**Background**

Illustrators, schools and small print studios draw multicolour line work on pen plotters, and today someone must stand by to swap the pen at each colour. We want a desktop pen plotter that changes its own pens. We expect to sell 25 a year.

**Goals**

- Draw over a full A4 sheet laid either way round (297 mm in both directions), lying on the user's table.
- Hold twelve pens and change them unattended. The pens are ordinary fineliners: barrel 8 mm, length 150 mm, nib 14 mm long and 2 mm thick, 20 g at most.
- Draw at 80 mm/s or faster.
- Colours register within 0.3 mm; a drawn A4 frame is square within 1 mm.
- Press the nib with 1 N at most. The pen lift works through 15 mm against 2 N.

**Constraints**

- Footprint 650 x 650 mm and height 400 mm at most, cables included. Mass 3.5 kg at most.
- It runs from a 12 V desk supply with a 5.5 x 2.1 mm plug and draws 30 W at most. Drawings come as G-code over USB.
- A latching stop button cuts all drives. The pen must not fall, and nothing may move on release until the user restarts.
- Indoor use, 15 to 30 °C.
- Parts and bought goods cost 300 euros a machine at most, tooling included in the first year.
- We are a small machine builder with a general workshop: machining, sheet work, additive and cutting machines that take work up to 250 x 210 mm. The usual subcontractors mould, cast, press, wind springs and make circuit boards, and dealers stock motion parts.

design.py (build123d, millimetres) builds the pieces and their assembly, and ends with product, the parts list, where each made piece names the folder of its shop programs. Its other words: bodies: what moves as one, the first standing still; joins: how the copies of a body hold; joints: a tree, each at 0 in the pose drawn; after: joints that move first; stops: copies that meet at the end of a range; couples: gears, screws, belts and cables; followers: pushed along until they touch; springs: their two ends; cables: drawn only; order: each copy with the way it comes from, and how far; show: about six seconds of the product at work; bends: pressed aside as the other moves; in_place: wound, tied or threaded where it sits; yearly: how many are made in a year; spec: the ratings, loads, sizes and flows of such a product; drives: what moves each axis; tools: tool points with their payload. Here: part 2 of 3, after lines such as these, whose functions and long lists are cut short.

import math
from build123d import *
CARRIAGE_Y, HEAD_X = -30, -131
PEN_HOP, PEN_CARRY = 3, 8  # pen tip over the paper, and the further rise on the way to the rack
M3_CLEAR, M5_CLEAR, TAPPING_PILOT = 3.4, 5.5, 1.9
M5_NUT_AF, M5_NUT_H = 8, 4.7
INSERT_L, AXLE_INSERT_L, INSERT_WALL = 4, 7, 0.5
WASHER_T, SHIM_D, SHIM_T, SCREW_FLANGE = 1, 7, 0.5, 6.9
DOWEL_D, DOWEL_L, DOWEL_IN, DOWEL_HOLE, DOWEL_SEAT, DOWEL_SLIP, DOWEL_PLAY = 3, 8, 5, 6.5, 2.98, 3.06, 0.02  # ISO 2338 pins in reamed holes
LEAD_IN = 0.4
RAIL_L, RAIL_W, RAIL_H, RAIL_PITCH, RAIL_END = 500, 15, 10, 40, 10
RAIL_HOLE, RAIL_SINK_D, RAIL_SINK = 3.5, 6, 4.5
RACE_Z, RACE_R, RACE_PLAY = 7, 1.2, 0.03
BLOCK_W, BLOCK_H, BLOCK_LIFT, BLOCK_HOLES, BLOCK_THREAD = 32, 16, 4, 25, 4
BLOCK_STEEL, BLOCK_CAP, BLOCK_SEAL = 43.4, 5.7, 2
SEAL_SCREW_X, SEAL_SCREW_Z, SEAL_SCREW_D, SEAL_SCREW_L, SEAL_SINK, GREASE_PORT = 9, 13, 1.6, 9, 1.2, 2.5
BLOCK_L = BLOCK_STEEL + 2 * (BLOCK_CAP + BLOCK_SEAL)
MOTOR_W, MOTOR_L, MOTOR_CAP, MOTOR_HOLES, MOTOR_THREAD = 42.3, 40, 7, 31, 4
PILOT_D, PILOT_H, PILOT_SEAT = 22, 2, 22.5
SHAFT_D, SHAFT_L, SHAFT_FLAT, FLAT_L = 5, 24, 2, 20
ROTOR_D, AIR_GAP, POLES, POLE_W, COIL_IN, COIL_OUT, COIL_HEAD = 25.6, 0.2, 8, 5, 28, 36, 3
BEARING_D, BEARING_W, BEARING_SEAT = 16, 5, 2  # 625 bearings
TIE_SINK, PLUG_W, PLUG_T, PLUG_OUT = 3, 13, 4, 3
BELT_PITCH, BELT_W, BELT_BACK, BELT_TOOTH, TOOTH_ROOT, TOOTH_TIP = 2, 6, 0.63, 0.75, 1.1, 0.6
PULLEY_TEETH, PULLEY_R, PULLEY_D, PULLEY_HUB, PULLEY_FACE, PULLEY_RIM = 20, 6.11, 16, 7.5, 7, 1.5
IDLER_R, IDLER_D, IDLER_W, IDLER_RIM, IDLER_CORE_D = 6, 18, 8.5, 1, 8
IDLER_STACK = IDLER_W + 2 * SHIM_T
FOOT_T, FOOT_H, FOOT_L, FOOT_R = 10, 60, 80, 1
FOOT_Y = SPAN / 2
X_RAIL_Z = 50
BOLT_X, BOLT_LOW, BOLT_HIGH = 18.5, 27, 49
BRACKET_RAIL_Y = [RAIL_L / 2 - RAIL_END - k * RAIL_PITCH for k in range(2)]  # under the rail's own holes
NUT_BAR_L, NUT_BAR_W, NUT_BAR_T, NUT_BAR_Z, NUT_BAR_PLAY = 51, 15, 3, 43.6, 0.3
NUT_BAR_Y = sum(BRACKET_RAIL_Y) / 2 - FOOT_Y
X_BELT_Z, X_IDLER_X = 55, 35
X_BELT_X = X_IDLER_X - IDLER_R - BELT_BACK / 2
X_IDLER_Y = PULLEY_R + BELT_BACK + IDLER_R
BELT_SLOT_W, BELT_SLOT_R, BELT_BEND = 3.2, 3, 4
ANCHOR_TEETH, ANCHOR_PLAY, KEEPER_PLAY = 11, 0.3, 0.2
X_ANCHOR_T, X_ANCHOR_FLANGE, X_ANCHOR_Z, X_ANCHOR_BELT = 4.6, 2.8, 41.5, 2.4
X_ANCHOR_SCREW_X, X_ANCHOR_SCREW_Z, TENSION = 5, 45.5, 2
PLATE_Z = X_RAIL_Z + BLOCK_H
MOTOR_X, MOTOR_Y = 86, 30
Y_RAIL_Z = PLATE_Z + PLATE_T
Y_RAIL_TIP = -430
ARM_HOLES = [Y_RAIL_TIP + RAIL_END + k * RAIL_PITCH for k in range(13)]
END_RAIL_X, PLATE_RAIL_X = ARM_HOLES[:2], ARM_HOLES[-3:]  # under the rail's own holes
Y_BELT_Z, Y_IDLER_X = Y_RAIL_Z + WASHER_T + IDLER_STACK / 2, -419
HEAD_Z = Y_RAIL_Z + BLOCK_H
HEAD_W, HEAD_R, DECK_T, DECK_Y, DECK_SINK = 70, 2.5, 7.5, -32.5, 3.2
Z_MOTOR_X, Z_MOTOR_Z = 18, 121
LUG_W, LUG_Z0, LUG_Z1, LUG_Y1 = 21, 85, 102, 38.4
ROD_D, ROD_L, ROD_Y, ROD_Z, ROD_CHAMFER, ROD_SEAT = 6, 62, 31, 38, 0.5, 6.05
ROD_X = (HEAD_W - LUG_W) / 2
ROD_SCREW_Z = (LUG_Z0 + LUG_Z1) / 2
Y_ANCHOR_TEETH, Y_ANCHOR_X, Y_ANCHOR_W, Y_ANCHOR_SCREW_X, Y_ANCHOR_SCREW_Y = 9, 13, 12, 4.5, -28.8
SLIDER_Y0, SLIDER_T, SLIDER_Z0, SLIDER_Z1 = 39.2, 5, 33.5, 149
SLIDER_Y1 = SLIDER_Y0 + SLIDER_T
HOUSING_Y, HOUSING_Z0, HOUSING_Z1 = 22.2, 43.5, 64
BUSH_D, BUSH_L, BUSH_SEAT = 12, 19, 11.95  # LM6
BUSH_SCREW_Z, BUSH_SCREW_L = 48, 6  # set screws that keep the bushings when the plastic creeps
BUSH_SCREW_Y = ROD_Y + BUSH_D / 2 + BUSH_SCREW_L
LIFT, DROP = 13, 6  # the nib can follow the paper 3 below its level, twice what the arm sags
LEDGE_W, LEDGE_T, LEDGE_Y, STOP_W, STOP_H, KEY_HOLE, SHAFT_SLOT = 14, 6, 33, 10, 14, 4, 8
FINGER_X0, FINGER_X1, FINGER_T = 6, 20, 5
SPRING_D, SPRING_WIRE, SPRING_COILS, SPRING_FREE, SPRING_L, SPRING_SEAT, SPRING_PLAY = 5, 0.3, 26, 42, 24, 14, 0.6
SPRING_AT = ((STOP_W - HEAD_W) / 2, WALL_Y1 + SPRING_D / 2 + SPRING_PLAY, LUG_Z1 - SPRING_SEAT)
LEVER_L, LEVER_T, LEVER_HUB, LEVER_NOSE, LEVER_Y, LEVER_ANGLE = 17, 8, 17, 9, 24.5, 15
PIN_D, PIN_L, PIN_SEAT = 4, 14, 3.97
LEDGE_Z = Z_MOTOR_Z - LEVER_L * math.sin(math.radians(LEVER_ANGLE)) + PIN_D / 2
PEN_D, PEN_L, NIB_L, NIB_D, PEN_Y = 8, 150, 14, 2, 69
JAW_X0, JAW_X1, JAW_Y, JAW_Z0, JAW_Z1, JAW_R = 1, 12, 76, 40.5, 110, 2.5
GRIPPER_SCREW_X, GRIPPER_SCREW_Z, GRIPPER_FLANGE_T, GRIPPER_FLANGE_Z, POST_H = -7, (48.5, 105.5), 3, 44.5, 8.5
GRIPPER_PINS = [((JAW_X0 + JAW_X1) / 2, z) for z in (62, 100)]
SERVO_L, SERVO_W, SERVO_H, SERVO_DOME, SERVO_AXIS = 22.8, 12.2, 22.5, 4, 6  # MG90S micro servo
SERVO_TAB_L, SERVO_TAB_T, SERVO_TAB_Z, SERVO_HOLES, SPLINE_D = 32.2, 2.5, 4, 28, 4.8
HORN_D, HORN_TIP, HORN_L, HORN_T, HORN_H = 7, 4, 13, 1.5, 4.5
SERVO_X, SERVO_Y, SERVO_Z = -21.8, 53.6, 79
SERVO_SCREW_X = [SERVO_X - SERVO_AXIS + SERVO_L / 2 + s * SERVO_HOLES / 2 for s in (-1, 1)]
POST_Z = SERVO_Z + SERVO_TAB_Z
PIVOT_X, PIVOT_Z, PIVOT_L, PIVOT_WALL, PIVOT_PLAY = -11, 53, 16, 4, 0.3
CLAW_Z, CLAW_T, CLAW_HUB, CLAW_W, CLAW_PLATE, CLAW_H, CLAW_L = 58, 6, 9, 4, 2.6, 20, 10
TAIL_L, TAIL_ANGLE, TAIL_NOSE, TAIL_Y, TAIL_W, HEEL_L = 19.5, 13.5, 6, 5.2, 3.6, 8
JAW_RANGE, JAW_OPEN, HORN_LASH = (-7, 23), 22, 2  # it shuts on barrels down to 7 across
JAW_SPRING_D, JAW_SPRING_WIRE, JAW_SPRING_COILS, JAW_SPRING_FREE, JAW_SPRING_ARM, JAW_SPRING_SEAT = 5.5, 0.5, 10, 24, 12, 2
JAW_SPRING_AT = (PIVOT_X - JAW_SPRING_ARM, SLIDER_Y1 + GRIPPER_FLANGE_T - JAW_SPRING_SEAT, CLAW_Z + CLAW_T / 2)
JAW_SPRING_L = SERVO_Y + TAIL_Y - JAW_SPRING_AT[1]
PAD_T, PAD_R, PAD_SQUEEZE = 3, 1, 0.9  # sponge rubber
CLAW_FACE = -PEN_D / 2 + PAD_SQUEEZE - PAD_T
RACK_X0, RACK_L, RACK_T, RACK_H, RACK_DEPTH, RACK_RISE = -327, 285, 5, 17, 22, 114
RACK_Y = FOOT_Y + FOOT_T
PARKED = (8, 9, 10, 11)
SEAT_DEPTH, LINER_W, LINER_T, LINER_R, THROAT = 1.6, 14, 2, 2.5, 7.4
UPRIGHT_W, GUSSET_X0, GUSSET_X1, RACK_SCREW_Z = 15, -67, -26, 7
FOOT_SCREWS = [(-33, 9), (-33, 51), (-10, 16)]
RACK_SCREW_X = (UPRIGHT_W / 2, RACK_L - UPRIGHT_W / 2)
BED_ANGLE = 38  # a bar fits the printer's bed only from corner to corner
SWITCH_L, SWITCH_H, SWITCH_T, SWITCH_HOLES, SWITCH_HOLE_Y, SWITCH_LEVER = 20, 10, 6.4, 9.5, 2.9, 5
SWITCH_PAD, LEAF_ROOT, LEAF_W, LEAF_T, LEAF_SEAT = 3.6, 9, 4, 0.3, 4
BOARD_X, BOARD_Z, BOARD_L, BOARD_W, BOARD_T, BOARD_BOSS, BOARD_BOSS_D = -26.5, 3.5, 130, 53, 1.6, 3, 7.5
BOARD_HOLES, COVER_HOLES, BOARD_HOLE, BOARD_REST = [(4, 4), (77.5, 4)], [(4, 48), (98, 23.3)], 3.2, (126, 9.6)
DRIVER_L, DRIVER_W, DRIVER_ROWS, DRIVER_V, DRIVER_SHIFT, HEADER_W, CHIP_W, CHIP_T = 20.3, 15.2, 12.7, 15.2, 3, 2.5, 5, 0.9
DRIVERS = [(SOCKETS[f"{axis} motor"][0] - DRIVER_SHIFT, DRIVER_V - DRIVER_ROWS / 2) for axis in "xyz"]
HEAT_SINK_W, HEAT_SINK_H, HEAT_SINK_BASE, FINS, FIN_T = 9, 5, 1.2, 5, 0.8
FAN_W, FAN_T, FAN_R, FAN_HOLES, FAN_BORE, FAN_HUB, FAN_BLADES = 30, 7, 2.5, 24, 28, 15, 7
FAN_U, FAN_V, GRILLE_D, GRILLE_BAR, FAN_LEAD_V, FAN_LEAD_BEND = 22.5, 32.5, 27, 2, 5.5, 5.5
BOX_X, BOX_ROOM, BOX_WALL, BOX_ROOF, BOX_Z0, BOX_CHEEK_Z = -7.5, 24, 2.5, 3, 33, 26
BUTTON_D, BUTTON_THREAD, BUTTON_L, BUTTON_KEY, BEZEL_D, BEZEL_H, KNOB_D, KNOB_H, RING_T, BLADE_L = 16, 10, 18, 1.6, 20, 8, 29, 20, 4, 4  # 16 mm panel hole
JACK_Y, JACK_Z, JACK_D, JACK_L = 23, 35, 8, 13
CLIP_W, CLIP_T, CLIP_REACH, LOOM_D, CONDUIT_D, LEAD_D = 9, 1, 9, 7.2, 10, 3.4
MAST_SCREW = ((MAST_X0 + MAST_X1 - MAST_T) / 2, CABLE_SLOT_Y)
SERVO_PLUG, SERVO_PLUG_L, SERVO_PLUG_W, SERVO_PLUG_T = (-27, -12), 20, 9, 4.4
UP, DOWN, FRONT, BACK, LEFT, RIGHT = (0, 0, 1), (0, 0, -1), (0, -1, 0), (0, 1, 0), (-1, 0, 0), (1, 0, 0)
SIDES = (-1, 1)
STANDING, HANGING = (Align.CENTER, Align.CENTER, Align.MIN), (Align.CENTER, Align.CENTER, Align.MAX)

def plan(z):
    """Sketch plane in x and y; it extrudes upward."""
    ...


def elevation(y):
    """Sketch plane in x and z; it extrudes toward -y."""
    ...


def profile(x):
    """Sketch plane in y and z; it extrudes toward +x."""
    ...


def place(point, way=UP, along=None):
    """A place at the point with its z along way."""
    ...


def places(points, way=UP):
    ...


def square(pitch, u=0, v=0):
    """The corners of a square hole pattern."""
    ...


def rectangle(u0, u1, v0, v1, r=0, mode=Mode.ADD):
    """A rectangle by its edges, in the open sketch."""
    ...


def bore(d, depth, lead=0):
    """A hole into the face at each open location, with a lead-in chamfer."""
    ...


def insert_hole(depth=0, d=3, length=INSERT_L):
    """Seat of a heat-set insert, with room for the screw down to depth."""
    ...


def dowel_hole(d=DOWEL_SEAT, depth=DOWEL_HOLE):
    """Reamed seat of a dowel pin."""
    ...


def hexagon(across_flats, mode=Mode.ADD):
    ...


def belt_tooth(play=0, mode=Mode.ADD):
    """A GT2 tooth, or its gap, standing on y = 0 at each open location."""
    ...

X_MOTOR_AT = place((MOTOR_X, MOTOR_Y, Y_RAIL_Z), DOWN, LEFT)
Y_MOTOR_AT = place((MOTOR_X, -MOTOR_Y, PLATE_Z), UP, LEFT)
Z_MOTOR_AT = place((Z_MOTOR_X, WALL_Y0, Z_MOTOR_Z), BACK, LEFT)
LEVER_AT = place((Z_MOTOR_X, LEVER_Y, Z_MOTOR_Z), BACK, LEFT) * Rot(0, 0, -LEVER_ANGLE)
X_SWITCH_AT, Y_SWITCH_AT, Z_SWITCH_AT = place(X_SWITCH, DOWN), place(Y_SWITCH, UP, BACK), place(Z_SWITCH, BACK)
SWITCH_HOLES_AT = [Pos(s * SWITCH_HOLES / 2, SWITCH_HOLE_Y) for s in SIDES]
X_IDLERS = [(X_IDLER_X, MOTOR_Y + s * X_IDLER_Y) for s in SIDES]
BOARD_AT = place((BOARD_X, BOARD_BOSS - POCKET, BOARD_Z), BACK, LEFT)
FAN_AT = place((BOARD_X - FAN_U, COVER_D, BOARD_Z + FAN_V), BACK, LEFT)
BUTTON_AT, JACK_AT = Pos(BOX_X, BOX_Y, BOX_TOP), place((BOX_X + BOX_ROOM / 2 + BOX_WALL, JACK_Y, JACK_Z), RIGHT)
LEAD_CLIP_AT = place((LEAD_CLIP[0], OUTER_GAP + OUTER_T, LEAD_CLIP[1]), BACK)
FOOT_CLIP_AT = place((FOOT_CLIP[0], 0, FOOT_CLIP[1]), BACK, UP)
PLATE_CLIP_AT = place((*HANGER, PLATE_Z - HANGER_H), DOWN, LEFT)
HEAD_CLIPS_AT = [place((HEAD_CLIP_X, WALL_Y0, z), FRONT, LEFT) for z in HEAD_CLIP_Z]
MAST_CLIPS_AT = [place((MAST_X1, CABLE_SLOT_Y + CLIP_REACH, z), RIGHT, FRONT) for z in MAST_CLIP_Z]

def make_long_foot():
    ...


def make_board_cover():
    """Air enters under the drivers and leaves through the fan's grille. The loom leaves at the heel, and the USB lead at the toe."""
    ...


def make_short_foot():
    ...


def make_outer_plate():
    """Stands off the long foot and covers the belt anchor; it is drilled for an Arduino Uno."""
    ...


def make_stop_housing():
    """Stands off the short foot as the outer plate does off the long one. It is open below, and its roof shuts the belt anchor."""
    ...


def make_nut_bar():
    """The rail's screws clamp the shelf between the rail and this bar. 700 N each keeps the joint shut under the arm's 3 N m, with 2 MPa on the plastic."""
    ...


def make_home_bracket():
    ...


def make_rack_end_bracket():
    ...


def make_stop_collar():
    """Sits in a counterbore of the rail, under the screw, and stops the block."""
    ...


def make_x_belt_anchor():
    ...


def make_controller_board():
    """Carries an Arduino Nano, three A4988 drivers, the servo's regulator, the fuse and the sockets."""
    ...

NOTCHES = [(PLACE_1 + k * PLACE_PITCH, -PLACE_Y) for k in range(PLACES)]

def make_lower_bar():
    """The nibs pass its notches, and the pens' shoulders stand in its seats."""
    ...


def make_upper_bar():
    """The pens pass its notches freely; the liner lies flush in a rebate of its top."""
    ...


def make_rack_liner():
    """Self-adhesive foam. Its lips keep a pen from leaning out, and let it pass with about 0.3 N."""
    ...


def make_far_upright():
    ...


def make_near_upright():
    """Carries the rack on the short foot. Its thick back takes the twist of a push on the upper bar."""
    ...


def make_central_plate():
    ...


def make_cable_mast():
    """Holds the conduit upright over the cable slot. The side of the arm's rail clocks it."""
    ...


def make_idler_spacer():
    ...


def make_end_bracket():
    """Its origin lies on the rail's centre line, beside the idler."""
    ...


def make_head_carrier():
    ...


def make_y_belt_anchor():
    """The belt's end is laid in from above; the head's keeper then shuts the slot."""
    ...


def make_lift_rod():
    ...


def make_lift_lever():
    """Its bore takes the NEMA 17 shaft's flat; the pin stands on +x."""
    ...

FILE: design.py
def make_slider():
    half = HEAD_W / 2
    with BuildPart() as part:
        with BuildSketch(elevation(SLIDER_Y1)):
            rectangle(-half, half, SLIDER_Z0, SLIDER_Z1, HEAD_R)
            with Locations((Z_MOTOR_X, Z_MOTOR_Z - (LIFT - DROP) / 2)):  # room for the motor's shaft
                SlotCenterToCenter(LIFT + DROP, SHAFT_SLOT, rotation=90, mode=Mode.SUBTRACT)
            with Locations([(s * ROD_X, ROD_SCREW_Z) for s in SIDES]):  # for the key of the rods' set screws
                Circle(KEY_HOLE / 2, mode=Mode.SUBTRACT)
        extrude(amount=SLIDER_T)
        with Locations(places([(GRIPPER_SCREW_X, SLIDER_Y1, z) for z in GRIPPER_SCREW_Z], BACK)):
            insert_hole()
        with BuildSketch(elevation(SLIDER_Y0)):
            for s in SIDES:
                rectangle(s * half, s * (half - LUG_W), HOUSING_Z0, HOUSING_Z1)
            rectangle(-half, -ROD_X - ROD_D / 2 - 1.5, HOUSING_Z1, LUG_Z0 - LIFT)  # upper stop
            rectangle(-half, STOP_W - half, LUG_Z1 + DROP, LUG_Z1 + DROP + STOP_H)  # lower stop, and the pen spring's upper seat
            rectangle(FINGER_X0, FINGER_X1, SLIDER_Z1 - FINGER_T, SLIDER_Z1)  # trips the Z switch
        extrude(amount=SLIDER_Y0 - HOUSING_Y)
        with BuildSketch(plan(SPRING_AT[2])):  # a channel, which the head's wall closes
            with Locations(SPRING_AT[:2]):
                Circle((SPRING_D + SPRING_PLAY) / 2)
                Rectangle(SPRING_D + SPRING_PLAY, SPRING_D, align=(Align.CENTER, Align.MAX))
        extrude(amount=SPRING_L, mode=Mode.SUBTRACT)
        with Locations(places([(x, SLIDER_Y1, z) for x, z in GRIPPER_PINS], BACK)):
            dowel_hole(depth=SLIDER_T)
        with BuildSketch(elevation(SLIDER_Y0)):  # ledge that lies on the lever's pin
            with Locations((Z_MOTOR_X - LEVER_L + 1, LEDGE_Z + LEDGE_T / 2)):
                Rectangle(LEDGE_W, LEDGE_T)
        extrude(amount=SLIDER_Y0 - LEDGE_Y)
        with Locations(places([(s * ROD_X, ROD_Y, HOUSING_Z0) for s in SIDES], DOWN)):
            bore(BUSH_SEAT, BUSH_L, LEAD_IN)
            bore(ROD_D + 0.6, HOUSING_Z1 - HOUSING_Z0)
        with Locations(places([(s * ROD_X, SLIDER_Y1, BUSH_SCREW_Z) for s in SIDES], BACK)):
            insert_hole(SLIDER_Y1 - ROD_Y, length=INSERT_L + SLIDER_Y1 - BUSH_SCREW_Y)
    return part.part


def coil_spring(d, wire, length):
    with BuildPart() as part:
        Cylinder(d / 2, length, align=STANDING)
        Hole(d / 2 - wire)
    return part.part


def make_pen_spring():
    return coil_spring(SPRING_D, SPRING_WIRE, SPRING_L)


def make_jaw_spring():
    return coil_spring(JAW_SPRING_D, JAW_SPRING_WIRE, JAW_SPRING_L)


def make_fixed_jaw():
    """The V groove that locates the pen, the lugs of the moving jaw and the seat of the servo."""
    apex, flange = PEN_D / 2 * math.sqrt(2), SLIDER_Y1 + GRIPPER_FLANGE_T
    case = SERVO_X - SERVO_AXIS + SERVO_L
    with BuildPart() as part:
        with BuildSketch(plan(JAW_Z0)) as section:
            rectangle(JAW_X0, JAW_X1, SLIDER_Y1, JAW_Y)
            fillet(section.vertices().group_by(Axis.Y)[-1].sort_by(Axis.X)[-1], JAW_R)
            Polygon((0, PEN_Y - apex), (apex, PEN_Y), (0, PEN_Y + apex), align=None, mode=Mode.SUBTRACT)
        extrude(amount=JAW_Z1 - JAW_Z0)
        with BuildSketch(elevation(flange)):
            rectangle(-HEAD_W / 2, JAW_X0, GRIPPER_FLANGE_Z, JAW_Z1)
        extrude(amount=GRIPPER_FLANGE_T)
        with BuildSketch(plan(POST_Z)):
            rectangle(-HEAD_W / 2, case - SERVO_L - 0.2, flange, SERVO_Y + SERVO_W / 2)
            rectangle(case + 0.2, JAW_X0, flange, SERVO_Y + SERVO_W / 2)
        extrude(amount=-POST_H)
        with Locations([(x, SERVO_Y, POST_Z) for x in SERVO_SCREW_X]):
            bore(TAPPING_PILOT, POST_H)
        with BuildSketch(profile(PIVOT_X - PIVOT_WALL)):
            rectangle(flange, SERVO_Y + PIVOT_WALL, PIVOT_Z, CLAW_Z - PIVOT_PLAY)
            rectangle(flange, SERVO_Y + PIVOT_WALL, CLAW_Z + CLAW_T + PIVOT_PLAY, PIVOT_Z + PIVOT_L)
        extrude(amount=JAW_X0 - PIVOT_X + PIVOT_WALL)
        with Locations(place((PIVOT_X, SERVO_Y, PIVOT_Z), DOWN)):
            dowel_hole(depth=PIVOT_L)
        with Locations(place((JAW_SPRING_AT[0], flange, JAW_SPRING_AT[2]), BACK)):
            bore(JAW_SPRING_D + SPRING_PLAY, JAW_SPRING_SEAT)
        with Locations(places([(x, SLIDER_Y1, z) for x, z in GRIPPER_PINS], FRONT)):
            dowel_hole(DOWEL_SLIP)
        with Locations(places([(GRIPPER_SCREW_X, flange, z) for z in GRIPPER_SCREW_Z], BACK)):
            bore(M3_CLEAR, GRIPPER_FLANGE_T)
    return part.part


def horn_outline():
    """In the open sketch: the servo's single-arm horn, pointing to +y."""
    Circle(HORN_D / 2)
    with Locations((0, HORN_L / 2 - HORN_TIP / 4)):
        SlotCenterToCenter(HORN_L - HORN_TIP / 2, HORN_TIP, rotation=90)


def tail_pin(opening=0):
    """Where the tail's pin stands from the pivot when the jaw is so many degrees open."""
    angle = math.radians(TAIL_ANGLE - opening)
    return -TAIL_L * math.cos(angle), TAIL_L * math.sin(angle)


def horn_angle(opening):
    """The horn's direction from +y when its flank touches that pin."""
    x, y = tail_pin(opening)
    x += PIVOT_X - SERVO_X
    return math.degrees(math.atan2(-x, y) - math.asin((HORN_TIP + DOWEL_D) / 2 / math.hypot(x, y)))


def make_moving_jaw():
    """Its origin lies on the pivot. The spring bears on its tail, and its heel stops it on the flange when there is no pen."""
    face, pen, shut = CLAW_FACE - PIVOT_X, PEN_Y - SERVO_Y, math.radians(-JAW_RANGE[0])
    heel = (SLIDER_Y1 + GRIPPER_FLANGE_T - SERVO_Y + HEEL_L * math.sin(shut)) / math.cos(shut)
    with BuildPart() as part:
        with BuildSketch():
            Circle(CLAW_HUB / 2)
            rectangle(0, HEEL_L, heel, 0)
            rectangle(-CLAW_HUB / 2, face, 0, TAIL_Y)
            rectangle(tail_pin()[0], face, TAIL_Y, TAIL_Y + TAIL_W)
            rectangle(face - CLAW_W, face, 0, pen + CLAW_L / 2)
            with Locations(tail_pin()):
                Circle(TAIL_NOSE / 2)
        extrude(amount=CLAW_T)
        with BuildSketch():
            rectangle(face - CLAW_PLATE, face, pen - CLAW_L / 2, pen + CLAW_L / 2)
        extrude(amount=CLAW_H)
        with Locations(place((-JAW_SPRING_ARM, TAIL_Y, CLAW_T / 2), FRONT)):  # centres the spring
            foot = JAW_SPRING_D / 2 - JAW_SPRING_WIRE - 0.15
            Cone(foot, foot - 1.5, 1.5, align=STANDING)
        with Locations((0, 0, CLAW_T)):
            dowel_hole(DOWEL_SLIP, CLAW_T)
        with Locations((*tail_pin(), CLAW_T)):
            dowel_hole(depth=CLAW_T)
    return part.part


def make_jaw_pad():
    with BuildPart() as part:
        with BuildSketch():
            RectangleRounded(CLAW_L, CLAW_H, PAD_R)
        extrude(amount=PAD_T)
    return part.part


# ---------------------------------------------------------------- bought units

def make_rail():
    """MGN15, along y."""
    with BuildPart() as part:
        with BuildSketch(elevation(RAIL_L / 2)) as section:
            rectangle(-RAIL_W / 2, RAIL_W / 2, 0, RAIL_H)
            chamfer(section.vertices(), 0.4)
            with Locations([(s * RAIL_W / 2, RACE_Z) for s in SIDES]):
                Circle(RACE_R, mode=Mode.SUBTRACT)
        extrude(amount=RAIL_L)
        with Locations((0, 0, RAIL_H)), GridLocations(0, RAIL_PITCH, 1, len(ARM_HOLES)):
            CounterBoreHole(RAIL_HOLE / 2, RAIL_SINK_D / 2, RAIL_SINK)
    return part.part


def block_section(inset, gap):
    """In the open sketch: the block round its rail."""
    rectangle(-BLOCK_W / 2 + inset, BLOCK_W / 2 - inset, BLOCK_LIFT, BLOCK_H - inset, 0.5)
    rectangle(-RAIL_W / 2 - gap, RAIL_W / 2 + gap, 0, RAIL_H + gap, mode=Mode.SUBTRACT)


def seal_screws(y, way=FRONT):
    return places([(s * SEAL_SCREW_X, y, SEAL_SCREW_Z) for s in SIDES], way)


def make_block():
    """MGN15H steel body with its return bores."""
    with BuildPart() as part:
        with BuildSketch(elevation(BLOCK_STEEL / 2)):
            block_section(0, RACE_PLAY)
            with Locations([(s * RAIL_W / 2, RACE_Z) for s in SIDES]):
                Circle(RACE_R - RACE_PLAY)
            with Locations([(s * BLOCK_HOLES / 2, RACE_Z) for s in SIDES]):
                Circle(RACE_R + 0.1, mode=Mode.SUBTRACT)
        extrude(amount=BLOCK_STEEL)
        with Locations([(x, y, BLOCK_H) for x, y in square(BLOCK_HOLES)]):
            bore(3, BLOCK_THREAD + 1)
        with Locations(seal_screws(-BLOCK_STEEL / 2) + seal_screws(BLOCK_STEEL / 2, BACK)):
            bore(SEAL_SCREW_D + 0.1, SEAL_SCREW_L - BLOCK_CAP)
    return part.part


def make_block_cap():
    """Turns the balls from the loaded rows into the return bores."""
    with BuildPart() as part:
        with BuildSketch(elevation(0)):
            block_section(0.3, 0.3)
        extrude(amount=BLOCK_CAP)
        with BuildSketch(elevation(0)):
            for s in SIDES:
                rectangle(s * RAIL_W / 2, s * (BLOCK_HOLES / 2 + RACE_R), RACE_Z - RACE_R, RACE_Z + RACE_R)
        extrude(amount=BLOCK_CAP - 2, mode=Mode.SUBTRACT)
        with Locations(seal_screws(-BLOCK_CAP)):
            bore(SEAL_SCREW_D + 0.1, BLOCK_CAP)
    return part.part


def make_block_seal():
    with BuildPart() as part:
        with BuildSketch(elevation(0)):
            block_section(0.3, 0.1)
        extrude(amount=BLOCK_SEAL)
        with Locations(seal_screws(-BLOCK_SEAL)):
            bore(SEAL_SCREW_D + 0.1, BLOCK_SEAL)
            bore(2 * SEAL_SCREW_D + 0.2, SEAL_SINK)
        with Locations(place((0, -BLOCK_SEAL, SEAL_SCREW_Z), FRONT)):
            bore(GREASE_PORT, BLOCK_SEAL)
    return part.part


def make_block_screw():
    """Holds seal and cap on the steel body."""
    with BuildPart() as part:
        Cylinder(SEAL_SCREW_D, SEAL_SINK - 0.1, align=STANDING)
        Cylinder(SEAL_SCREW_D / 2, SEAL_SCREW_L, align=HANGING)
        with BuildSketch(plan(SEAL_SINK)):
            Rectangle(1.8, 0.4)
            Rectangle(0.4, 1.8)
        extrude(amount=-0.8, mode=Mode.SUBTRACT)
    return part.part


def motor_outline(corner):
    """In the open sketch: the square of the motor with its corners cut."""
    Rectangle(MOTOR_W, MOTOR_W)
    Rectangle((MOTOR_W - corner) * math.sqrt(2), (MOTOR_W - corner) * math.sqrt(2), rotation=45, mode=Mode.INTERSECT)


def make_motor_front():
    """NEMA 17 flange on z = 0; the shaft points to +z."""
    with BuildPart() as part:
        with BuildSketch():
            motor_outline(3.5)
        extrude(amount=-MOTOR_CAP)
        Cylinder(PILOT_D / 2, PILOT_H, align=STANDING)
        with Locations(place((0, 0, -MOTOR_CAP), DOWN)):
            bore(COIL_OUT + 1, COIL_HEAD + 0.5)
            bore(BEARING_D, MOTOR_CAP)
        Hole(SHAFT_D / 2 + 1.5)
        with Locations(square(MOTOR_HOLES)):
            Hole(3 / 2)
    return part.part


def make_motor_stator():
    with BuildPart() as part:
        with BuildSketch(plan(-MOTOR_CAP)):
            motor_outline(6)
            Circle(COIL_OUT / 2, mode=Mode.SUBTRACT)
            Circle(COIL_IN / 2)
            with PolarLocations(COIL_OUT / 2, POLES):
                Rectangle(COIL_OUT - COIL_IN + 1, POLE_W, align=(Align.MAX, Align.CENTER))
            Circle(ROTOR_D / 2 + AIR_GAP, mode=Mode.SUBTRACT)
            with PolarLocations(ROTOR_D / 2, POLES, 180 / POLES):
                Rectangle(COIL_IN - ROTOR_D + 1, 2, mode=Mode.SUBTRACT)
            with Locations(square(MOTOR_HOLES)):
                Circle(3.2 / 2, mode=Mode.SUBTRACT)
        extrude(amount=2 * MOTOR_CAP - MOTOR_L)
    return part.part


def make_motor_winding():
    with BuildPart() as part:
        with BuildSketch(plan(COIL_HEAD - MOTOR_CAP)):
            Circle(COIL_OUT / 2 - 0.3)
            Circle(COIL_IN / 2 + 0.3, mode=Mode.SUBTRACT)
        extrude(amount=2 * (MOTOR_CAP - COIL_HEAD) - MOTOR_L)
        with BuildSketch(plan(-MOTOR_CAP)):
            with PolarLocations(COIL_OUT / 2, POLES):
                Rectangle(COIL_OUT - COIL_IN, POLE_W, align=(Align.MAX, Align.CENTER))
        extrude(amount=2 * MOTOR_CAP - MOTOR_L, mode=Mode.SUBTRACT)
    return part.part


def make_motor_rear():
    with BuildPart() as part:
        with BuildSketch(plan(-MOTOR_L)):
            motor_outline(3.5)
        extrude(amount=MOTOR_CAP)
        with Locations((0, 0, MOTOR_CAP - MOTOR_L)):
            bore(COIL_OUT + 1, COIL_HEAD + 0.5)
            bore(BEARING_D, MOTOR_CAP - BEARING_SEAT / 2)
        Hole(SHAFT_D / 2 + 2)
        with Locations(places([(u, v, -MOTOR_L) for u, v in square(MOTOR_HOLES)], DOWN)):
            bore(3.2, MOTOR_CAP)
            bore(6, TIE_SINK)
    return part.part


def make_motor_bearing():
    with BuildPart() as part:
        Cylinder(BEARING_D / 2, BEARING_W, align=STANDING)
        Hole(SHAFT_D / 2 + 0.02)
    return part.part


def make_motor_rotor():
    """Shaft with its flat toward +y, two toothed cups and the magnet between them."""
    with BuildPart() as part:
        with BuildSketch(plan(BEARING_SEAT - MOTOR_L)):
            Circle(SHAFT_D / 2)
        extrude(amount=MOTOR_L - BEARING_SEAT + SHAFT_L)
        chamfer(part.edges().sort_by(Axis.Z)[-1], 0.3)
        with BuildSketch(plan(BEARING_SEAT / 2 + BEARING_W - MOTOR_L + 0.05)):
            Circle(SHAFT_D / 2 + 1)
        extrude(amount=MOTOR_L - BEARING_SEAT / 2 - 2 * BEARING_W - 0.1)
        with Locations((0, 0, -MOTOR_L / 2)):
            Cylinder(ROTOR_D / 2 - 2, 2)
        with BuildSketch(plan(-MOTOR_L / 2 + 1), plan(MOTOR_CAP - MOTOR_L)):
            Circle(ROTOR_D / 2)
        extrude(amount=MOTOR_L / 2 - MOTOR_CAP - 1)
        with BuildSketch(plan(SHAFT_L)):
            rectangle(-SHAFT_D, SHAFT_D, SHAFT_FLAT, SHAFT_D)
        extrude(amount=-FLAT_L, mode=Mode.SUBTRACT)
    return part.part


def make_motor_tie_screw():
    with BuildPart() as part:
        Cylinder(5.5 / 2, 2.4, align=STANDING)
        Cylinder(3 / 2, MOTOR_L - TIE_SINK - MOTOR_THREAD - 0.5, align=HANGING)
        with BuildSketch(plan(2.4)):
            Rectangle(3, 0.7)
            Rectangle(0.7, 3)
        extrude(amount=-1.5, mode=Mode.SUBTRACT)
    return part.part


def make_motor_socket():
    """Keyed JST PH socket on the rear cap."""
    with BuildPart() as part:
        with BuildSketch(profile(MOTOR_W / 2)):
            with Locations((0, MOTOR_CAP / 2 - MOTOR_L)):
                Rectangle(PLUG_W, PLUG_T)
        extrude(amount=PLUG_OUT)
    return part.part


def pulley_grooves(z, width):
    with BuildSketch(plan(z), mode=Mode.PRIVATE) as grooves:
        with PolarLocations(PULLEY_R, PULLEY_TEETH), Locations(Rot(0, 0, 90)):
            belt_tooth(0.05)
    extrude(grooves.sketch, width, mode=Mode.SUBTRACT)


PULLEY_SCREW_Z = -(PULLEY_FACE + PULLEY_HUB) / 2


def make_pulley():
    """GT2, 20 teeth, bore 5; the belt's middle is z = 0."""
    with BuildPart() as part:
        Cylinder(PULLEY_R, PULLEY_FACE)
        pulley_grooves(-PULLEY_FACE / 2, PULLEY_FACE)
        with Locations((0, 0, PULLEY_FACE / 2)):
            Cylinder(PULLEY_D / 2, PULLEY_RIM, align=STANDING)
        with Locations((0, 0, -PULLEY_FACE / 2)):
            Cylinder(PULLEY_D / 2, PULLEY_HUB, align=HANGING)
        Hole(SHAFT_D / 2 + 0.01)
        with Locations(place((0, PULLEY_D / 2, PULLEY_SCREW_Z), BACK), place((PULLEY_D / 2, 0, PULLEY_SCREW_Z), RIGHT)):
            bore(3, PULLEY_D / 2 - 1.5)
    return part.part


def idler(radius, toothed):
    with BuildPart() as part:
        Cylinder(radius, IDLER_W - 2 * IDLER_RIM)
        if toothed:
            pulley_grooves(IDLER_RIM - IDLER_W / 2, IDLER_W - 2 * IDLER_RIM)
        with Locations([(0, 0, s * (IDLER_W - IDLER_RIM) / 2) for s in SIDES]):
            Cylinder(IDLER_D / 2, IDLER_RIM)
        Hole(IDLER_CORE_D / 2 + 0.02)
        Cylinder(IDLER_CORE_D / 2 + 0.6, IDLER_W / 2 + 0.1, mode=Mode.SUBTRACT)
    return part.part


def make_smooth_idler():
    return idler(IDLER_R, toothed=False)


def make_toothed_idler():
    return idler(PULLEY_R, toothed=True)


def make_idler_core():
    """The inner rings of an idler's two ball bearings."""
    with BuildPart() as part:
        Cylinder(IDLER_CORE_D / 2, IDLER_W)
        Cylinder(IDLER_CORE_D / 2 + 0.55, IDLER_W / 2)
        Hole(5.04 / 2)
    return part.part


def make_x_belt():
    """The run from foot to foot, teeth toward -x, and its ends in the anchors."""
    end, tail = FOOT_Y + FOOT_T + X_ANCHOR_BELT, -ANCHOR_TEETH * BELT_PITCH / 2
    with BuildPart() as part:
        with BuildSketch():
            rectangle(tail - 10, X_BELT_X + BELT_BACK / 2, -end - BELT_BACK / 2, end + BELT_BACK / 2, BELT_BEND + BELT_BACK)
            rectangle(tail - 10 - BELT_BACK, X_BELT_X - BELT_BACK / 2, -end + BELT_BACK / 2, end - BELT_BACK / 2, BELT_BEND, Mode.SUBTRACT)
            rectangle(tail - 20, tail, -2 * end, 2 * end, mode=Mode.SUBTRACT)
            run = int((end - BELT_BEND) / BELT_PITCH) - 1
            with Locations([Pos(X_BELT_X - BELT_BACK / 2, k * BELT_PITCH) * Rot(0, 0, 90) for k in range(-run, run + 1)]):
                belt_tooth()
            ends = range(int((X_BELT_X - BELT_BEND - tail) / BELT_PITCH))
            with Locations([Pos(tail + (k + 0.5) * BELT_PITCH, s * (end - BELT_BACK / 2)) * Rot(0, 0, 90 + 90 * s) for k in ends for s in SIDES]):
                belt_tooth()
        extrude(amount=BELT_W / 2, both=True)
    return part.part


def strand_teeth(x0, x1):
    """In the open sketch: the teeth of two strands along x that face each other across y = 0."""
    with Locations([Pos(x0 + k * BELT_PITCH, s * PULLEY_R) * Rot(0, 0, 90 + 90 * s) for k in range(int((x1 - x0) / BELT_PITCH) + 1) for s in SIDES]):
        belt_tooth()


def make_x_belt_bight():
    """The bight of the X belt that travels with the carriage, round the idlers and the pulley at the origin."""
    back = X_IDLER_X - MOTOR_X  # the run goes straight on between the idlers
    with BuildPart() as part:
        with BuildSketch():
            Circle(PULLEY_R + BELT_BACK)
            rectangle(back, 0, -PULLEY_R - BELT_BACK, PULLEY_R + BELT_BACK)
            Circle(PULLEY_R, mode=Mode.SUBTRACT)
            rectangle(back, 0, -PULLEY_R, PULLEY_R, mode=Mode.SUBTRACT)
            strand_teeth(back + 1, -5)
        extrude(amount=BELT_W / 2, both=True)
        with BuildSketch():
            with Locations([(back, s * X_IDLER_Y) for s in SIDES]):
                Circle(IDLER_R + BELT_BACK)
                Circle(IDLER_R, mode=Mode.SUBTRACT)
            rectangle(back - IDLER_R + 0.02, back, -X_IDLER_Y + 1, X_IDLER_Y - 1, mode=Mode.INTERSECT)
        extrude(amount=BELT_W / 2, both=True)
    return part.part


def make_y_belt():
    """Round the pulley at the origin and the idler at the arm's tip."""
    length = MOTOR_X - Y_IDLER_X
    with BuildPart() as part:
        with BuildSketch():
            with Locations((-length / 2, 0)):
                SlotCenterToCenter(length, 2 * (PULLEY_R + BELT_BACK))
                SlotCenterToCenter(length, 2 * PULLEY_R, mode=Mode.SUBTRACT)
        extrude(amount=BELT_W / 2, both=True)
    return part.part

def make_bushing():
    """LM6 linear ball bushing, without wipers, whose drag would be as large as the pen's force."""
    with BuildPart() as part:
        Cylinder(BUSH_D / 2, BUSH_L, align=STANDING)
        chamfer(part.edges().filter_by(GeomType.CIRCLE), 0.3)
        Hole(ROD_D / 2 + 0.015)
        with Locations(place((0, 0, 0), DOWN), (0, 0, BUSH_L)):
            bore(BUSH_D - 2.5, 0.5)
    return part.part


def make_servo():
    """MG90S case; the output axis is z, the case's top z = 0 and its long end on -x."""
    middle = SERVO_AXIS - SERVO_L / 2
    with BuildPart() as part:
        with BuildSketch():
            with Locations((middle, 0)):
                RectangleRounded(SERVO_L, SERVO_W, 0.8)
        extrude(amount=SERVO_H)
        with BuildSketch(plan(SERVO_TAB_Z)):
            with Locations((middle, 0)):
                RectangleRounded(SERVO_TAB_L, SERVO_W, 0.8)
                with GridLocations(SERVO_HOLES, 0, 2, 1):
                    Circle(2.3 / 2, mode=Mode.SUBTRACT)
        extrude(amount=SERVO_TAB_T)
        with BuildSketch():
            Circle(SERVO_AXIS - 0.2)
            with Locations((-SERVO_AXIS, 0)):
                Circle(2.8)
        extrude(amount=-SERVO_DOME)
        with Locations(place((0, 0, -SERVO_DOME), DOWN)):
            bore(SPLINE_D + 0.06, SERVO_DOME + 2)
        Cylinder(SPLINE_D / 2 + 1.05, 2.1, align=STANDING, mode=Mode.SUBTRACT)
    return part.part


def make_servo_output():
    """Output gear, spline and horn."""
    tip = -SERVO_DOME - HORN_H
    with BuildPart() as part:
        with Locations((0, 0, 0.05)):
            Cylinder(SPLINE_D / 2 + 1, 2, align=STANDING)
            Cylinder(SPLINE_D / 2, SERVO_DOME + 1, align=HANGING)
        with BuildSketch(plan(tip)):
            Circle(HORN_D / 2)
        extrude(amount=HORN_H - 0.3)
        with BuildSketch(plan(tip)):
            horn_outline()
        extrude(amount=HORN_T)
        with Locations(place((0, 0, tip), DOWN)):
            bore(2, 7)
    return part.part


def make_switch():
    """Terminals toward -y, lever toward +y."""
    with BuildPart() as part:
        with BuildSketch():
            rectangle(-SWITCH_L / 2, SWITCH_L / 2, 0, SWITCH_H, 0.5)
            with Locations(SWITCH_HOLES_AT):
                Circle(2.4 / 2, mode=Mode.SUBTRACT)
        extrude(amount=SWITCH_T)
        with BuildSketch(plan(SWITCH_T / 2)):
            with Locations((0, -1.5)), GridLocations(8, 0, 3, 1):
                Rectangle(0.5, 3)
        extrude(amount=1.5, both=True)
        with Locations(place((3, SWITCH_H, SWITCH_T / 2), BACK)):
            Box(3, 5, 3, align=HANGING, mode=Mode.SUBTRACT)
        with Locations(place((LEAF_ROOT - LEAF_T / 2, SWITCH_H, SWITCH_T / 2), BACK)):
            Box(LEAF_T, LEAF_W, LEAF_SEAT, align=HANGING, mode=Mode.SUBTRACT)
    return part.part


def make_switch_lever():
    root, tip, t, foot = LEAF_ROOT, -SWITCH_L / 2 - 1, LEAF_T, SWITCH_H - LEAF_SEAT
    with BuildPart() as part:
        with BuildSketch(plan(SWITCH_T / 2)):
            Polygon((root, foot), (root, SWITCH_H + 2 * t), (tip, SWITCH_H + SWITCH_LEVER), (tip, SWITCH_H + SWITCH_LEVER - t), (root - t, SWITCH_H + t), (root - t, foot), align=None)
            rectangle(2.4, 3.6, SWITCH_H - 0.5, SWITCH_H + 1.8)  # button
        extrude(amount=LEAF_W / 2, both=True)
    return part.part


def make_stop_button():
    """The panel's face is z = 0. A key keeps it from turning when the knob is twisted free."""
    with BuildPart() as part:
        Cylinder(BEZEL_D / 2, BEZEL_H, align=STANDING)
        Cylinder(BUTTON_D / 2, BUTTON_THREAD, align=HANGING)
        Cylinder(BUTTON_D / 2 - 0.7, BUTTON_L, align=HANGING)
        with Locations((0, BUTTON_D / 2)):
            Box(BUTTON_KEY, BUTTON_KEY, BUTTON_KEY, align=HANGING)
        with Locations([(0, s * BUTTON_D / 4, -BUTTON_L) for s in SIDES]):
            Box(2.8, 0.5, BLADE_L, align=HANGING)
        with Locations((0, 0, BEZEL_H)):
            bore(BEZEL_D / 2 + 0.04, BEZEL_H)
    return part.part


def make_stop_knob():
    rim = KNOB_H - BEZEL_H
    with BuildPart() as part:
        with BuildSketch(plan(rim)):
            Circle(KNOB_D / 2)
        extrude(amount=KNOB_H - rim)
        fillet(part.edges().sort_by(Axis.Z)[-1], BEZEL_H / 2)
        with Locations((0, 0, rim)):
            Cylinder(BEZEL_D / 4, BEZEL_H, align=HANGING)
    return part.part


def make_button_ring():
    with BuildPart() as part:
        with BuildSketch():
            Circle(BEZEL_D / 2)
            with PolarLocations(BEZEL_D / 2, 4):
                Rectangle(1.6, 2.5, mode=Mode.SUBTRACT)
        extrude(amount=RING_T)
        Hole(BUTTON_D / 2)
    return part.part


def make_supply_jack():
    """Panel socket for a 5.5 x 2.1 plug; the panel's face is z = 0."""
    with BuildPart() as part:
        Cylinder(10 / 2, 2, align=STANDING)
        Cylinder(JACK_D / 2, 8, align=HANGING)
        Cylinder(6.5 / 2, JACK_L, align=HANGING)
        with BuildSketch(plan(2)):
            Circle(5.7 / 2)
            Circle(2 / 2, mode=Mode.SUBTRACT)
        extrude(amount=-11, mode=Mode.SUBTRACT)
    return part.part


def make_servo_plug():
    """The servo's own plug, latched into the loom's keyed socket."""
    with BuildPart() as part:
        with BuildSketch():
            rectangle(-SERVO_PLUG_W / 2, SERVO_PLUG_W / 2, -SERVO_PLUG_L / 4, SERVO_PLUG_L / 2)
        extrude(amount=SERVO_PLUG_T)
        with BuildSketch(plan(0.8)):
            rectangle(0.6 - SERVO_PLUG_W / 2, SERVO_PLUG_W / 2 - 0.6, -SERVO_PLUG_L / 2, 0)
        extrude(amount=SERVO_PLUG_T - 1.6)
    return part.part


def make_driver():
    with BuildPart() as part:
        with GridLocations(0, DRIVER_ROWS, 1, 2):
            Box(DRIVER_L, HEADER_W, HEADER_W, align=STANDING)
        with Locations((0, 0, HEADER_W)):
            Box(DRIVER_L, DRIVER_W, BOARD_T, align=STANDING)
        with Locations((0, 0, HEADER_W + BOARD_T)):
            Box(CHIP_W, CHIP_W, CHIP_T, align=STANDING)
    return part.part


def make_heat_sink():
    """Its fins run along y."""
    with BuildPart() as part:
        Box(HEAT_SINK_W, HEAT_SINK_W, HEAT_SINK_BASE, align=STANDING)
        with GridLocations((HEAT_SINK_W - FIN_T) / (FINS - 1), 0, FINS, 1):
            Box(FIN_T, HEAT_SINK_W, HEAT_SINK_H, align=STANDING)
    return part.part


def make_fan():
    """It draws at z = 0 and blows out between its struts."""
    with BuildPart() as part:
        with BuildSketch():
            RectangleRounded(FAN_W, FAN_W, FAN_R)
            Circle(FAN_BORE / 2, mode=Mode.SUBTRACT)
            with Locations(square(FAN_HOLES)):
                Circle(3.2 / 2, mode=Mode.SUBTRACT)
        extrude(amount=FAN_T)
        with Locations((0, 0, FAN_T)):
            Cylinder(FAN_HUB / 2, FAN_T - 0.8, align=HANGING)
            with PolarLocations(0, 2, 45, 180):
                Box(FAN_BORE + 1, GRILLE_BAR, 1, align=HANGING)
        with Locations((0, 0, FAN_T / 2)), PolarLocations(FAN_BORE / 2 - 0.8, FAN_BLADES):
            Box((FAN_BORE - FAN_HUB) / 2, 5.5, 0.6, rotation=(35, 0, 0), align=(Align.MAX, Align.CENTER, Align.CENTER))
    return part.part


def make_cable_clip(d):
    """Nylon P-clip; its screw stands at the origin and its eye lies along y."""
    with BuildPart() as part:
        with BuildSketch(elevation(CLIP_W / 2)):
            rectangle(-CLIP_W / 2, CLIP_REACH, 0, 2 * CLIP_T)
            with Locations((CLIP_REACH, d / 2 + CLIP_T)):
                Circle(d / 2 + CLIP_T)
                Circle(d / 2, mode=Mode.SUBTRACT)
        extrude(amount=CLIP_W)
        Hole(M3_CLEAR / 2)
    return part.part


def make_pen():
    """Fineliner barrel; the tip is z = 0."""
    with BuildPart() as part:
        with BuildSketch(plan(NIB_L)):
            Circle(PEN_D / 2)
        extrude(amount=PEN_L - NIB_L)
        fillet(part.edges().sort_by(Axis.Z)[-1], 1)
    return part.part


def make_pen_nib():
    with BuildPart() as part:
        with BuildSketch(Plane.XZ):
            Polygon((0, 0), (0.4, 0), (NIB_D / 2, 1.5), (NIB_D / 2, NIB_L - 4), (NIB_D - 0.2, NIB_L), (0, NIB_L), align=None)
        revolve(axis=Axis.Z)
    return part.part


# ---------------------------------------------------------------- standard fasteners

def shank(d, length):
    with Locations((0, 0, 0.12 * d - length)):
        Cylinder(d / 2, length - 0.12 * d, align=STANDING)
        Cone(0.38 * d, d / 2, 0.12 * d, align=HANGING)


def hex_socket(z, key, depth):
    with BuildSketch(plan(z), mode=Mode.PRIVATE) as socket:
        hexagon(key)
    extrude(socket.sketch, -depth, mode=Mode.SUBTRACT)


def make_socket_screw(d, length):
    """ISO 4762."""
    head, key = {2: (3.8, 1.5), 3: (5.5, 2.5)}[d]
    with BuildPart() as part:
        Cylinder(head / 2, d, align=STANDING)
        chamfer(part.edges().sort_by(Axis.Z)[-1], 0.08 * d)
        shank(d, length)
        hex_socket(d, key, 0.55 * d)
    return part.part


def make_button_screw(d, length, flange=0):
    """ISO 7380, or with a flange its part 2."""
    head, high, key = 1.9 * d, 0.55 * d, {3: 2, 5: 3}[d]
    with BuildPart() as part:
        with BuildSketch(Plane.XZ):
            with BuildLine():
                Polyline((0.2 * head + 0.1, high), (0, high), (0, 0), (head / 2, 0), (head / 2, 0.15 * high))
                RadiusArc((head / 2, 0.15 * high), (0.2 * head + 0.1, high), -0.6 * head)
            make_face()
        revolve(axis=Axis.Z)
        if flange:
            Cylinder(flange / 2, 0.4 * high, align=STANDING)
        shank(d, length)
        hex_socket(high, key, 0.6 * high)
    return part.part


def make_set_screw(length):
    """ISO 4026, M3."""
    with BuildPart() as part:
        shank(3, length)
        hex_socket(0, 1.5, 1.5)
    return part.part


def make_tapping_screw(length):
    """Pan head, 2.2."""
    with BuildPart() as part:
        Cylinder(2.1, 1.8, align=STANDING)
        fillet(part.edges().sort_by(Axis.Z)[-1], 0.8)
        with Locations((0, 0, 1.8 - length)):
            Cylinder(1.1, length - 1.8, align=STANDING)
            Cone(0.2, 1.1, 1.8, align=HANGING)
        with BuildSketch(plan(1.8)):
            Rectangle(2.2, 0.5)
            Rectangle(0.5, 2.2)
        extrude(amount=-1, mode=Mode.SUBTRACT)
    return part.part


def make_nut(d, across_flats, high, nylon=0):
    """ISO 4032 or 4035, or ISO 7040 with its nylon ring."""
    with BuildPart() as part:
        with BuildSketch():
            hexagon(across_flats)
        extrude(amount=high)
        if nylon:
            with Locations((0, 0, high)):
                Cone(0.47 * across_flats, 0.4 * across_flats, nylon, align=STANDING)
        Hole(d / 2)
    return part.part


def make_washer():
    """ISO 7089, M5."""
    with BuildPart() as part:
        Cylinder(10 / 2, WASHER_T, align=STANDING)
        Hole(5.3 / 2)
    return part.part


def make_idler_shim():
    """Bears on a bearing's inner ring alone."""
    with BuildPart() as part:
        Cylinder(SHIM_D / 2, SHIM_T)
        Hole(5.1 / 2)
    return part.part


def make_dowel(length):
    """ISO 2338."""
    with BuildPart() as part:
        Cylinder(DOWEL_D / 2, length, align=STANDING)
        chamfer(part.edges().filter_by(GeomType.CIRCLE), 0.3)
    return part.part


def make_insert(d, length):
    with BuildPart() as part:
        Cylinder(d / 2 + INSERT_WALL, length, align=HANGING)
        Hole(d / 2)
    return part.part


def make_lever_pin():
    """ISO 8745 grooved pin."""
    with BuildPart() as part:
        Cylinder(PIN_D / 2, PIN_L, align=STANDING)  # three ridges on its seated half bite into the lever
        chamfer(part.edges().filter_by(GeomType.CIRCLE), 0.3)
    return part.part


# ---------------------------------------------------------------- assembly

LONG_END, SHORT_END = Pos(0, -FOOT_Y), Pos(0, FOOT_Y)
BRACKETS = [LONG_END * Rot(0, 0, 180), SHORT_END]
RACK = Pos(RACK_X0, RACK_Y)
CARRIAGE = Pos(0, CARRIAGE_Y)
HEAD = Pos(HEAD_X, CARRIAGE_Y)
RAILS = [Pos(0, 0, X_RAIL_Z), CARRIAGE * Pos(Y_RAIL_TIP + RAIL_L / 2, 0, Y_RAIL_Z) * Rot(0, 0, 90)]
BLOCKS = [CARRIAGE * Pos(0, 0, X_RAIL_Z), HEAD * Pos(0, 0, Y_RAIL_Z) * Rot(0, 0, 90)]
MOTORS = [CARRIAGE * X_MOTOR_AT, CARRIAGE * Y_MOTOR_AT, HEAD * Z_MOTOR_AT]
ROTORS = [*MOTORS[:2], MOTORS[2] * Rot(0, 0, -LEVER_ANGLE)]
PULLEYS = [MOTORS[0] * Pos(0, 0, Y_RAIL_Z - X_BELT_Z), MOTORS[1] * Pos(0, 0, Y_BELT_Z - PLATE_Z)]
IDLERS = [*(CARRIAGE * Pos(x, y, X_BELT_Z) for x, y in X_IDLERS), CARRIAGE * Pos(Y_IDLER_X, -MOTOR_Y, Y_BELT_Z)]
SWITCHES = [CARRIAGE * X_SWITCH_AT, CARRIAGE * Y_SWITCH_AT, HEAD * Z_SWITCH_AT]
LEVER = HEAD * LEVER_AT
SERVO = HEAD * Pos(SERVO_X, SERVO_Y, SERVO_Z) * Rot(0, 0, 180)
HORN = HEAD * Pos(SERVO_X, SERVO_Y, SERVO_Z) * Rot(0, 0, horn_angle(0))
JAW = HEAD * Pos(PIVOT_X, SERVO_Y, CLAW_Z)
PEN_SPRING, JAW_SPRING = HEAD * Pos(*SPRING_AT), HEAD * place(JAW_SPRING_AT, BACK)
COLLAR = CARRIAGE * Pos(ARM_HOLES[0], 0, Y_RAIL_Z + RAIL_H)
X_ANCHORS = [bracket * Pos(0, FOOT_T) for bracket in BRACKETS]
Y_ANCHORS = [HEAD * Pos(s * Y_ANCHOR_X, 0) for s in SIDES]
PENS = [HEAD * Pos(0, PEN_Y, PEN_HOP), *(RACK * Pos(*NOTCHES[k - 1], RACK_H - SEAT_DEPTH - NIB_L) for k in PARKED)]

BOARD, FAN = LONG_END * BOARD_AT, LONG_END * FAN_AT
MODULES = [BOARD * Pos(u, v, BOARD_T) for u, v in DRIVERS]
STOP_HOUSING = SHORT_END * Pos(0, FOOT_T)
BUTTON, JACK = STOP_HOUSING * BUTTON_AT, STOP_HOUSING * JACK_AT
PLUG = HEAD * Pos(*SERVO_PLUG, HEAD_Z + DECK_T)
CLIPS = [LONG_END * FOOT_CLIP_AT, CARRIAGE * PLATE_CLIP_AT, *(CARRIAGE * at for at in MAST_CLIPS_AT), *(HEAD * at for at in HEAD_CLIPS_AT), STOP_HOUSING * LEAD_CLIP_AT]

BOARD_FIXINGS = [BOARD * Pos(u, v) for u, v in BOARD_HOLES + COVER_HOLES]
MAST_FIXING = CARRIAGE * Pos(*MAST_SCREW, Y_RAIL_Z)
BRACKET_BOLTS = [end * place((s * BOLT_X, 0, z), BACK) for end in BRACKETS for z in (BOLT_LOW, BOLT_HIGH) for s in SIDES]
X_RAIL_FIXINGS = [Pos(0, s * y, X_RAIL_Z) for s in SIDES for y in BRACKET_RAIL_Y]
END_FIXINGS = [CARRIAGE * Pos(x, 0, Y_RAIL_Z) for x in END_RAIL_X]
X_ANCHOR_FIXINGS = [anchor * place((s * X_ANCHOR_SCREW_X, 0, X_ANCHOR_SCREW_Z), BACK) for anchor in X_ANCHORS for s in SIDES]
Y_ANCHOR_FIXINGS = [anchor * Pos(s * Y_ANCHOR_SCREW_X, Y_ANCHOR_SCREW_Y, HEAD_Z) for anchor in Y_ANCHORS for s in SIDES]
BAR_FIXINGS = [RACK * place((x, 0, z + RACK_SCREW_Z), BACK) for z in (0, RACK_RISE) for x in RACK_SCREW_X]
RACK_FIXINGS = places([(x, RACK_Y, z) for x, z in FOOT_SCREWS], BACK)
ROD_FIXINGS = [HEAD * place((s * ROD_X, LUG_Y1, ROD_SCREW_Z), BACK) for s in SIDES]
BUSH_FIXINGS = [HEAD * place((s * ROD_X, BUSH_SCREW_Y, BUSH_SCREW_Z), BACK) for s in SIDES]
GRIPPER_FIXINGS = [HEAD * place((GRIPPER_SCREW_X, SLIDER_Y1, z), BACK) for z in GRIPPER_SCREW_Z]


def out(fixings, distance):
    """The same places, moved out along their own axes."""
    return [fixing * Pos(0, 0, distance) for fixing in fixings]


if __name__ == "__main__":
    rail, block, block_cap, block_seal, block_screw = make_rail(), make_block(), make_block_cap(), make_block_seal(), make_block_screw()
    front, stator, winding, rear, rotor = make_motor_front(), make_motor_stator(), make_motor_winding(), make_motor_rear(), make_motor_rotor()
    bearing, tie_screw, socket = make_motor_bearing(), make_motor_tie_screw(), make_motor_socket()
    pulley, smooth_idler, idler_core, spacer, shim = make_pulley(), make_smooth_idler(), make_idler_core(), make_idler_spacer(), make_idler_shim()
    x_anchor, y_anchor, rod, bushing = make_x_belt_anchor(), make_y_belt_anchor(), make_lift_rod(), make_bushing()
    switch, switch_lever, pen, nib = make_switch(), make_switch_lever(), make_pen(), make_pen_nib()
    m3 = {length: make_socket_screw(3, length) for length in (6, 8, 10, 12, 16, 20, 25)}
    button = {size: make_button_screw(*size) for size in ((3, 12), (3, 20), (5, 16), (5, 20), (5, 35))}
    flanged = {length: make_button_screw(3, length, SCREW_FLANGE) for length in (8, 12)}
    set_screw = {length: make_set_screw(length) for length in (4, 5, 6)}
    tapping = {length: make_tapping_screw(length) for length in (9.5, 13)}
    insert, m5_insert, lock_nut, nut_bar = make_insert(3, INSERT_L), make_insert(5, AXLE_INSERT_L), make_nut(5, M5_NUT_AF, M5_NUT_H, 1.5), make_nut_bar()
    dowel, jaw_pin = make_dowel(DOWEL_L), make_dowel(PIVOT_L)
    driver, heat_sink, m3_nut = make_driver(), make_heat_sink(), make_nut(3, 5.5, 2.4)
    loom_clip, head_clip, both_ends = make_cable_clip(LOOM_D), make_cable_clip(CONDUIT_D), (Rot(0, 0, 0), Rot(0, 0, 180))
    assembly = Compound(children=[
        LONG_END * make_long_foot(),  # Long foot-1
        SHORT_END * make_short_foot(),  # Short foot-1
        LONG_END * Pos(0, -FOOT_T) * make_outer_plate(),  # Outer plate-1
        BRACKETS[0] * make_home_bracket(),  # Home bracket-1
        BRACKETS[1] * make_rack_end_bracket(),  # Rack end bracket-1
        *[at * Pos(0, NUT_BAR_Y, NUT_BAR_Z) * nut_bar for at in BRACKETS],  # Nut bar
        LONG_END * make_board_cover(),  # Board cover-1
        STOP_HOUSING * make_stop_housing(),  # Stop housing-1
        RACK * Rot(0, -BED_ANGLE, 0) * make_lower_bar(),  # Lower bar-1
        RACK * Pos(0, 0, RACK_RISE) * Rot(0, -BED_ANGLE, 0) * make_upper_bar(),  # Upper bar-1
        RACK * Pos(0, 0, RACK_RISE + RACK_H - LINER_T) * make_rack_liner(),  # Rack liner-1
        RACK * Pos(RACK_SCREW_X[0], 0) * make_far_upright(),  # Far upright-1
        Pos(0, RACK_Y) * make_near_upright(),  # Near upright-1
        CARRIAGE * make_central_plate(),  # Central plate-1
        CARRIAGE * make_cable_mast(),  # Cable mast-1
        CARRIAGE * Pos(Y_IDLER_X, 0) * make_end_bracket(),  # End bracket-1
        HEAD * make_head_carrier(),  # Head carrier-1
        HEAD * make_slider(),  # Slider-1
        HEAD * make_fixed_jaw(),  # Fixed jaw-1
        JAW * make_moving_jaw(),  # Moving jaw-1
        *[JAW * at * jaw_pin for at in (Pos(0, 0, PIVOT_Z - CLAW_Z), Pos(*tail_pin()))],  # Jaw pin
        JAW_SPRING * make_jaw_spring(),  # Jaw spring-1
        HEAD * place((CLAW_FACE, PEN_Y, CLAW_Z + CLAW_H / 2), RIGHT) * make_jaw_pad(),  # Jaw pad-1
        LEVER * make_lift_lever(),  # Lift lever-1
        LEVER * Pos(LEVER_L, 0) * make_lever_pin(),  # Lever pin-1
        PEN_SPRING * make_pen_spring(),  # Pen spring-1
        *[HEAD * Pos(s * ROD_X, ROD_Y, ROD_Z) * rod for s in SIDES],  # Lift rod
        *[HEAD * Pos(s * ROD_X, ROD_Y, HOUSING_Z0) * bushing for s in SIDES],  # Bushing
        *[at * x_anchor for at in X_ANCHORS],  # X belt anchor
        *[at * y_anchor for at in Y_ANCHORS],  # Y belt anchor
        COLLAR * make_stop_collar(),  # Stop collar-1
        *[at * spacer for at in out(IDLERS[:2], IDLER_STACK / 2)],  # Idler spacer
        *[at * Pos(0, 0, s * (IDLER_W + SHIM_T) / 2) * shim for at in IDLERS for s in SIDES],  # Idler shim
        *[at * rail for at in RAILS],  # Rail
        *[at * block for at in BLOCKS],  # Block
        *[at * end * Pos(0, -BLOCK_STEEL / 2) * block_cap for at in BLOCKS for end in both_ends],  # Block cap
        *[at * end * Pos(0, -BLOCK_STEEL / 2 - BLOCK_CAP) * block_seal for at in BLOCKS for end in both_ends],  # Block seal
        *[at * end * seat * block_screw for at in BLOCKS for end in both_ends for seat in seal_screws(SEAL_SINK - BLOCK_L / 2)],  # Block screw
        *[at * front for at in MOTORS],  # Motor front
        *[at * stator for at in MOTORS],  # Motor stator
        *[at * winding for at in MOTORS],  # Motor winding
        *[at * rear for at in MOTORS],  # Motor rear
        *[at * socket for at in MOTORS],  # Motor socket
        *[at * rotor for at in ROTORS],  # Motor rotor
        *[at * Pos(0, 0, z) * bearing for at in MOTORS for z in (-BEARING_W, BEARING_SEAT / 2 - MOTOR_L)],  # Motor bearing
        *[at * place((u, v, TIE_SINK - MOTOR_L), DOWN) * tie_screw for at in MOTORS for u, v in square(MOTOR_HOLES)],  # Motor tie screw
        *[at * pulley for at in PULLEYS],  # Pulley
        *[at * smooth_idler for at in IDLERS[:2]],  # Smooth idler
        IDLERS[2] * make_toothed_idler(),  # Toothed idler-1
        *[at * idler_core for at in IDLERS[:2]],  # Smooth idler core
        IDLERS[2] * idler_core,  # Toothed idler core-1
        Pos(0, 0, X_BELT_Z) * make_x_belt(),  # X belt-1
        CARRIAGE * Pos(MOTOR_X, MOTOR_Y, X_BELT_Z) * make_x_belt_bight(),  # X belt bight-1
        CARRIAGE * Pos(MOTOR_X, -MOTOR_Y, Y_BELT_Z) * make_y_belt(),  # Y belt-1
        SERVO * make_servo(),  # Servo-1
        HORN * make_servo_output(),  # Servo output-1
        PLUG * make_servo_plug(),  # Servo plug-1
        BUTTON * make_stop_button(),  # Stop button-1
        BUTTON * make_stop_knob(),  # Stop knob-1
        BUTTON * place((0, 0, -BOX_ROOF), DOWN) * make_button_ring(),  # Button ring-1
        JACK * make_supply_jack(),  # Supply jack-1
        JACK * place((0, 0, -BOX_WALL), DOWN) * make_nut(JACK_D, 13, 4),  # Jack nut-1
        *[at * switch for at in SWITCHES],  # Switch
        *[at * switch_lever for at in SWITCHES],  # Switch lever
        BOARD * make_controller_board(),  # Controller board-1
        *[at * driver for at in MODULES],  # Driver
        *[at * heat_sink for at in out(MODULES, HEADER_W + BOARD_T + CHIP_T)],  # Heat sink
        FAN * make_fan(),  # Fan-1
        *[at * loom_clip for at in CLIPS[:2]],  # Loom clip
        *[at * head_clip for at in CLIPS[2:6]],  # Head clip
        CLIPS[6] * make_cable_clip(LEAD_D),  # Lead clip-1
        *[at * pen for at in PENS],  # Pen
        *[at * nib for at in PENS],  # Pen nib
        *[at * insert for at in BRACKET_BOLTS],  # Bracket insert
        *[at * insert for at in END_FIXINGS],  # Rail insert
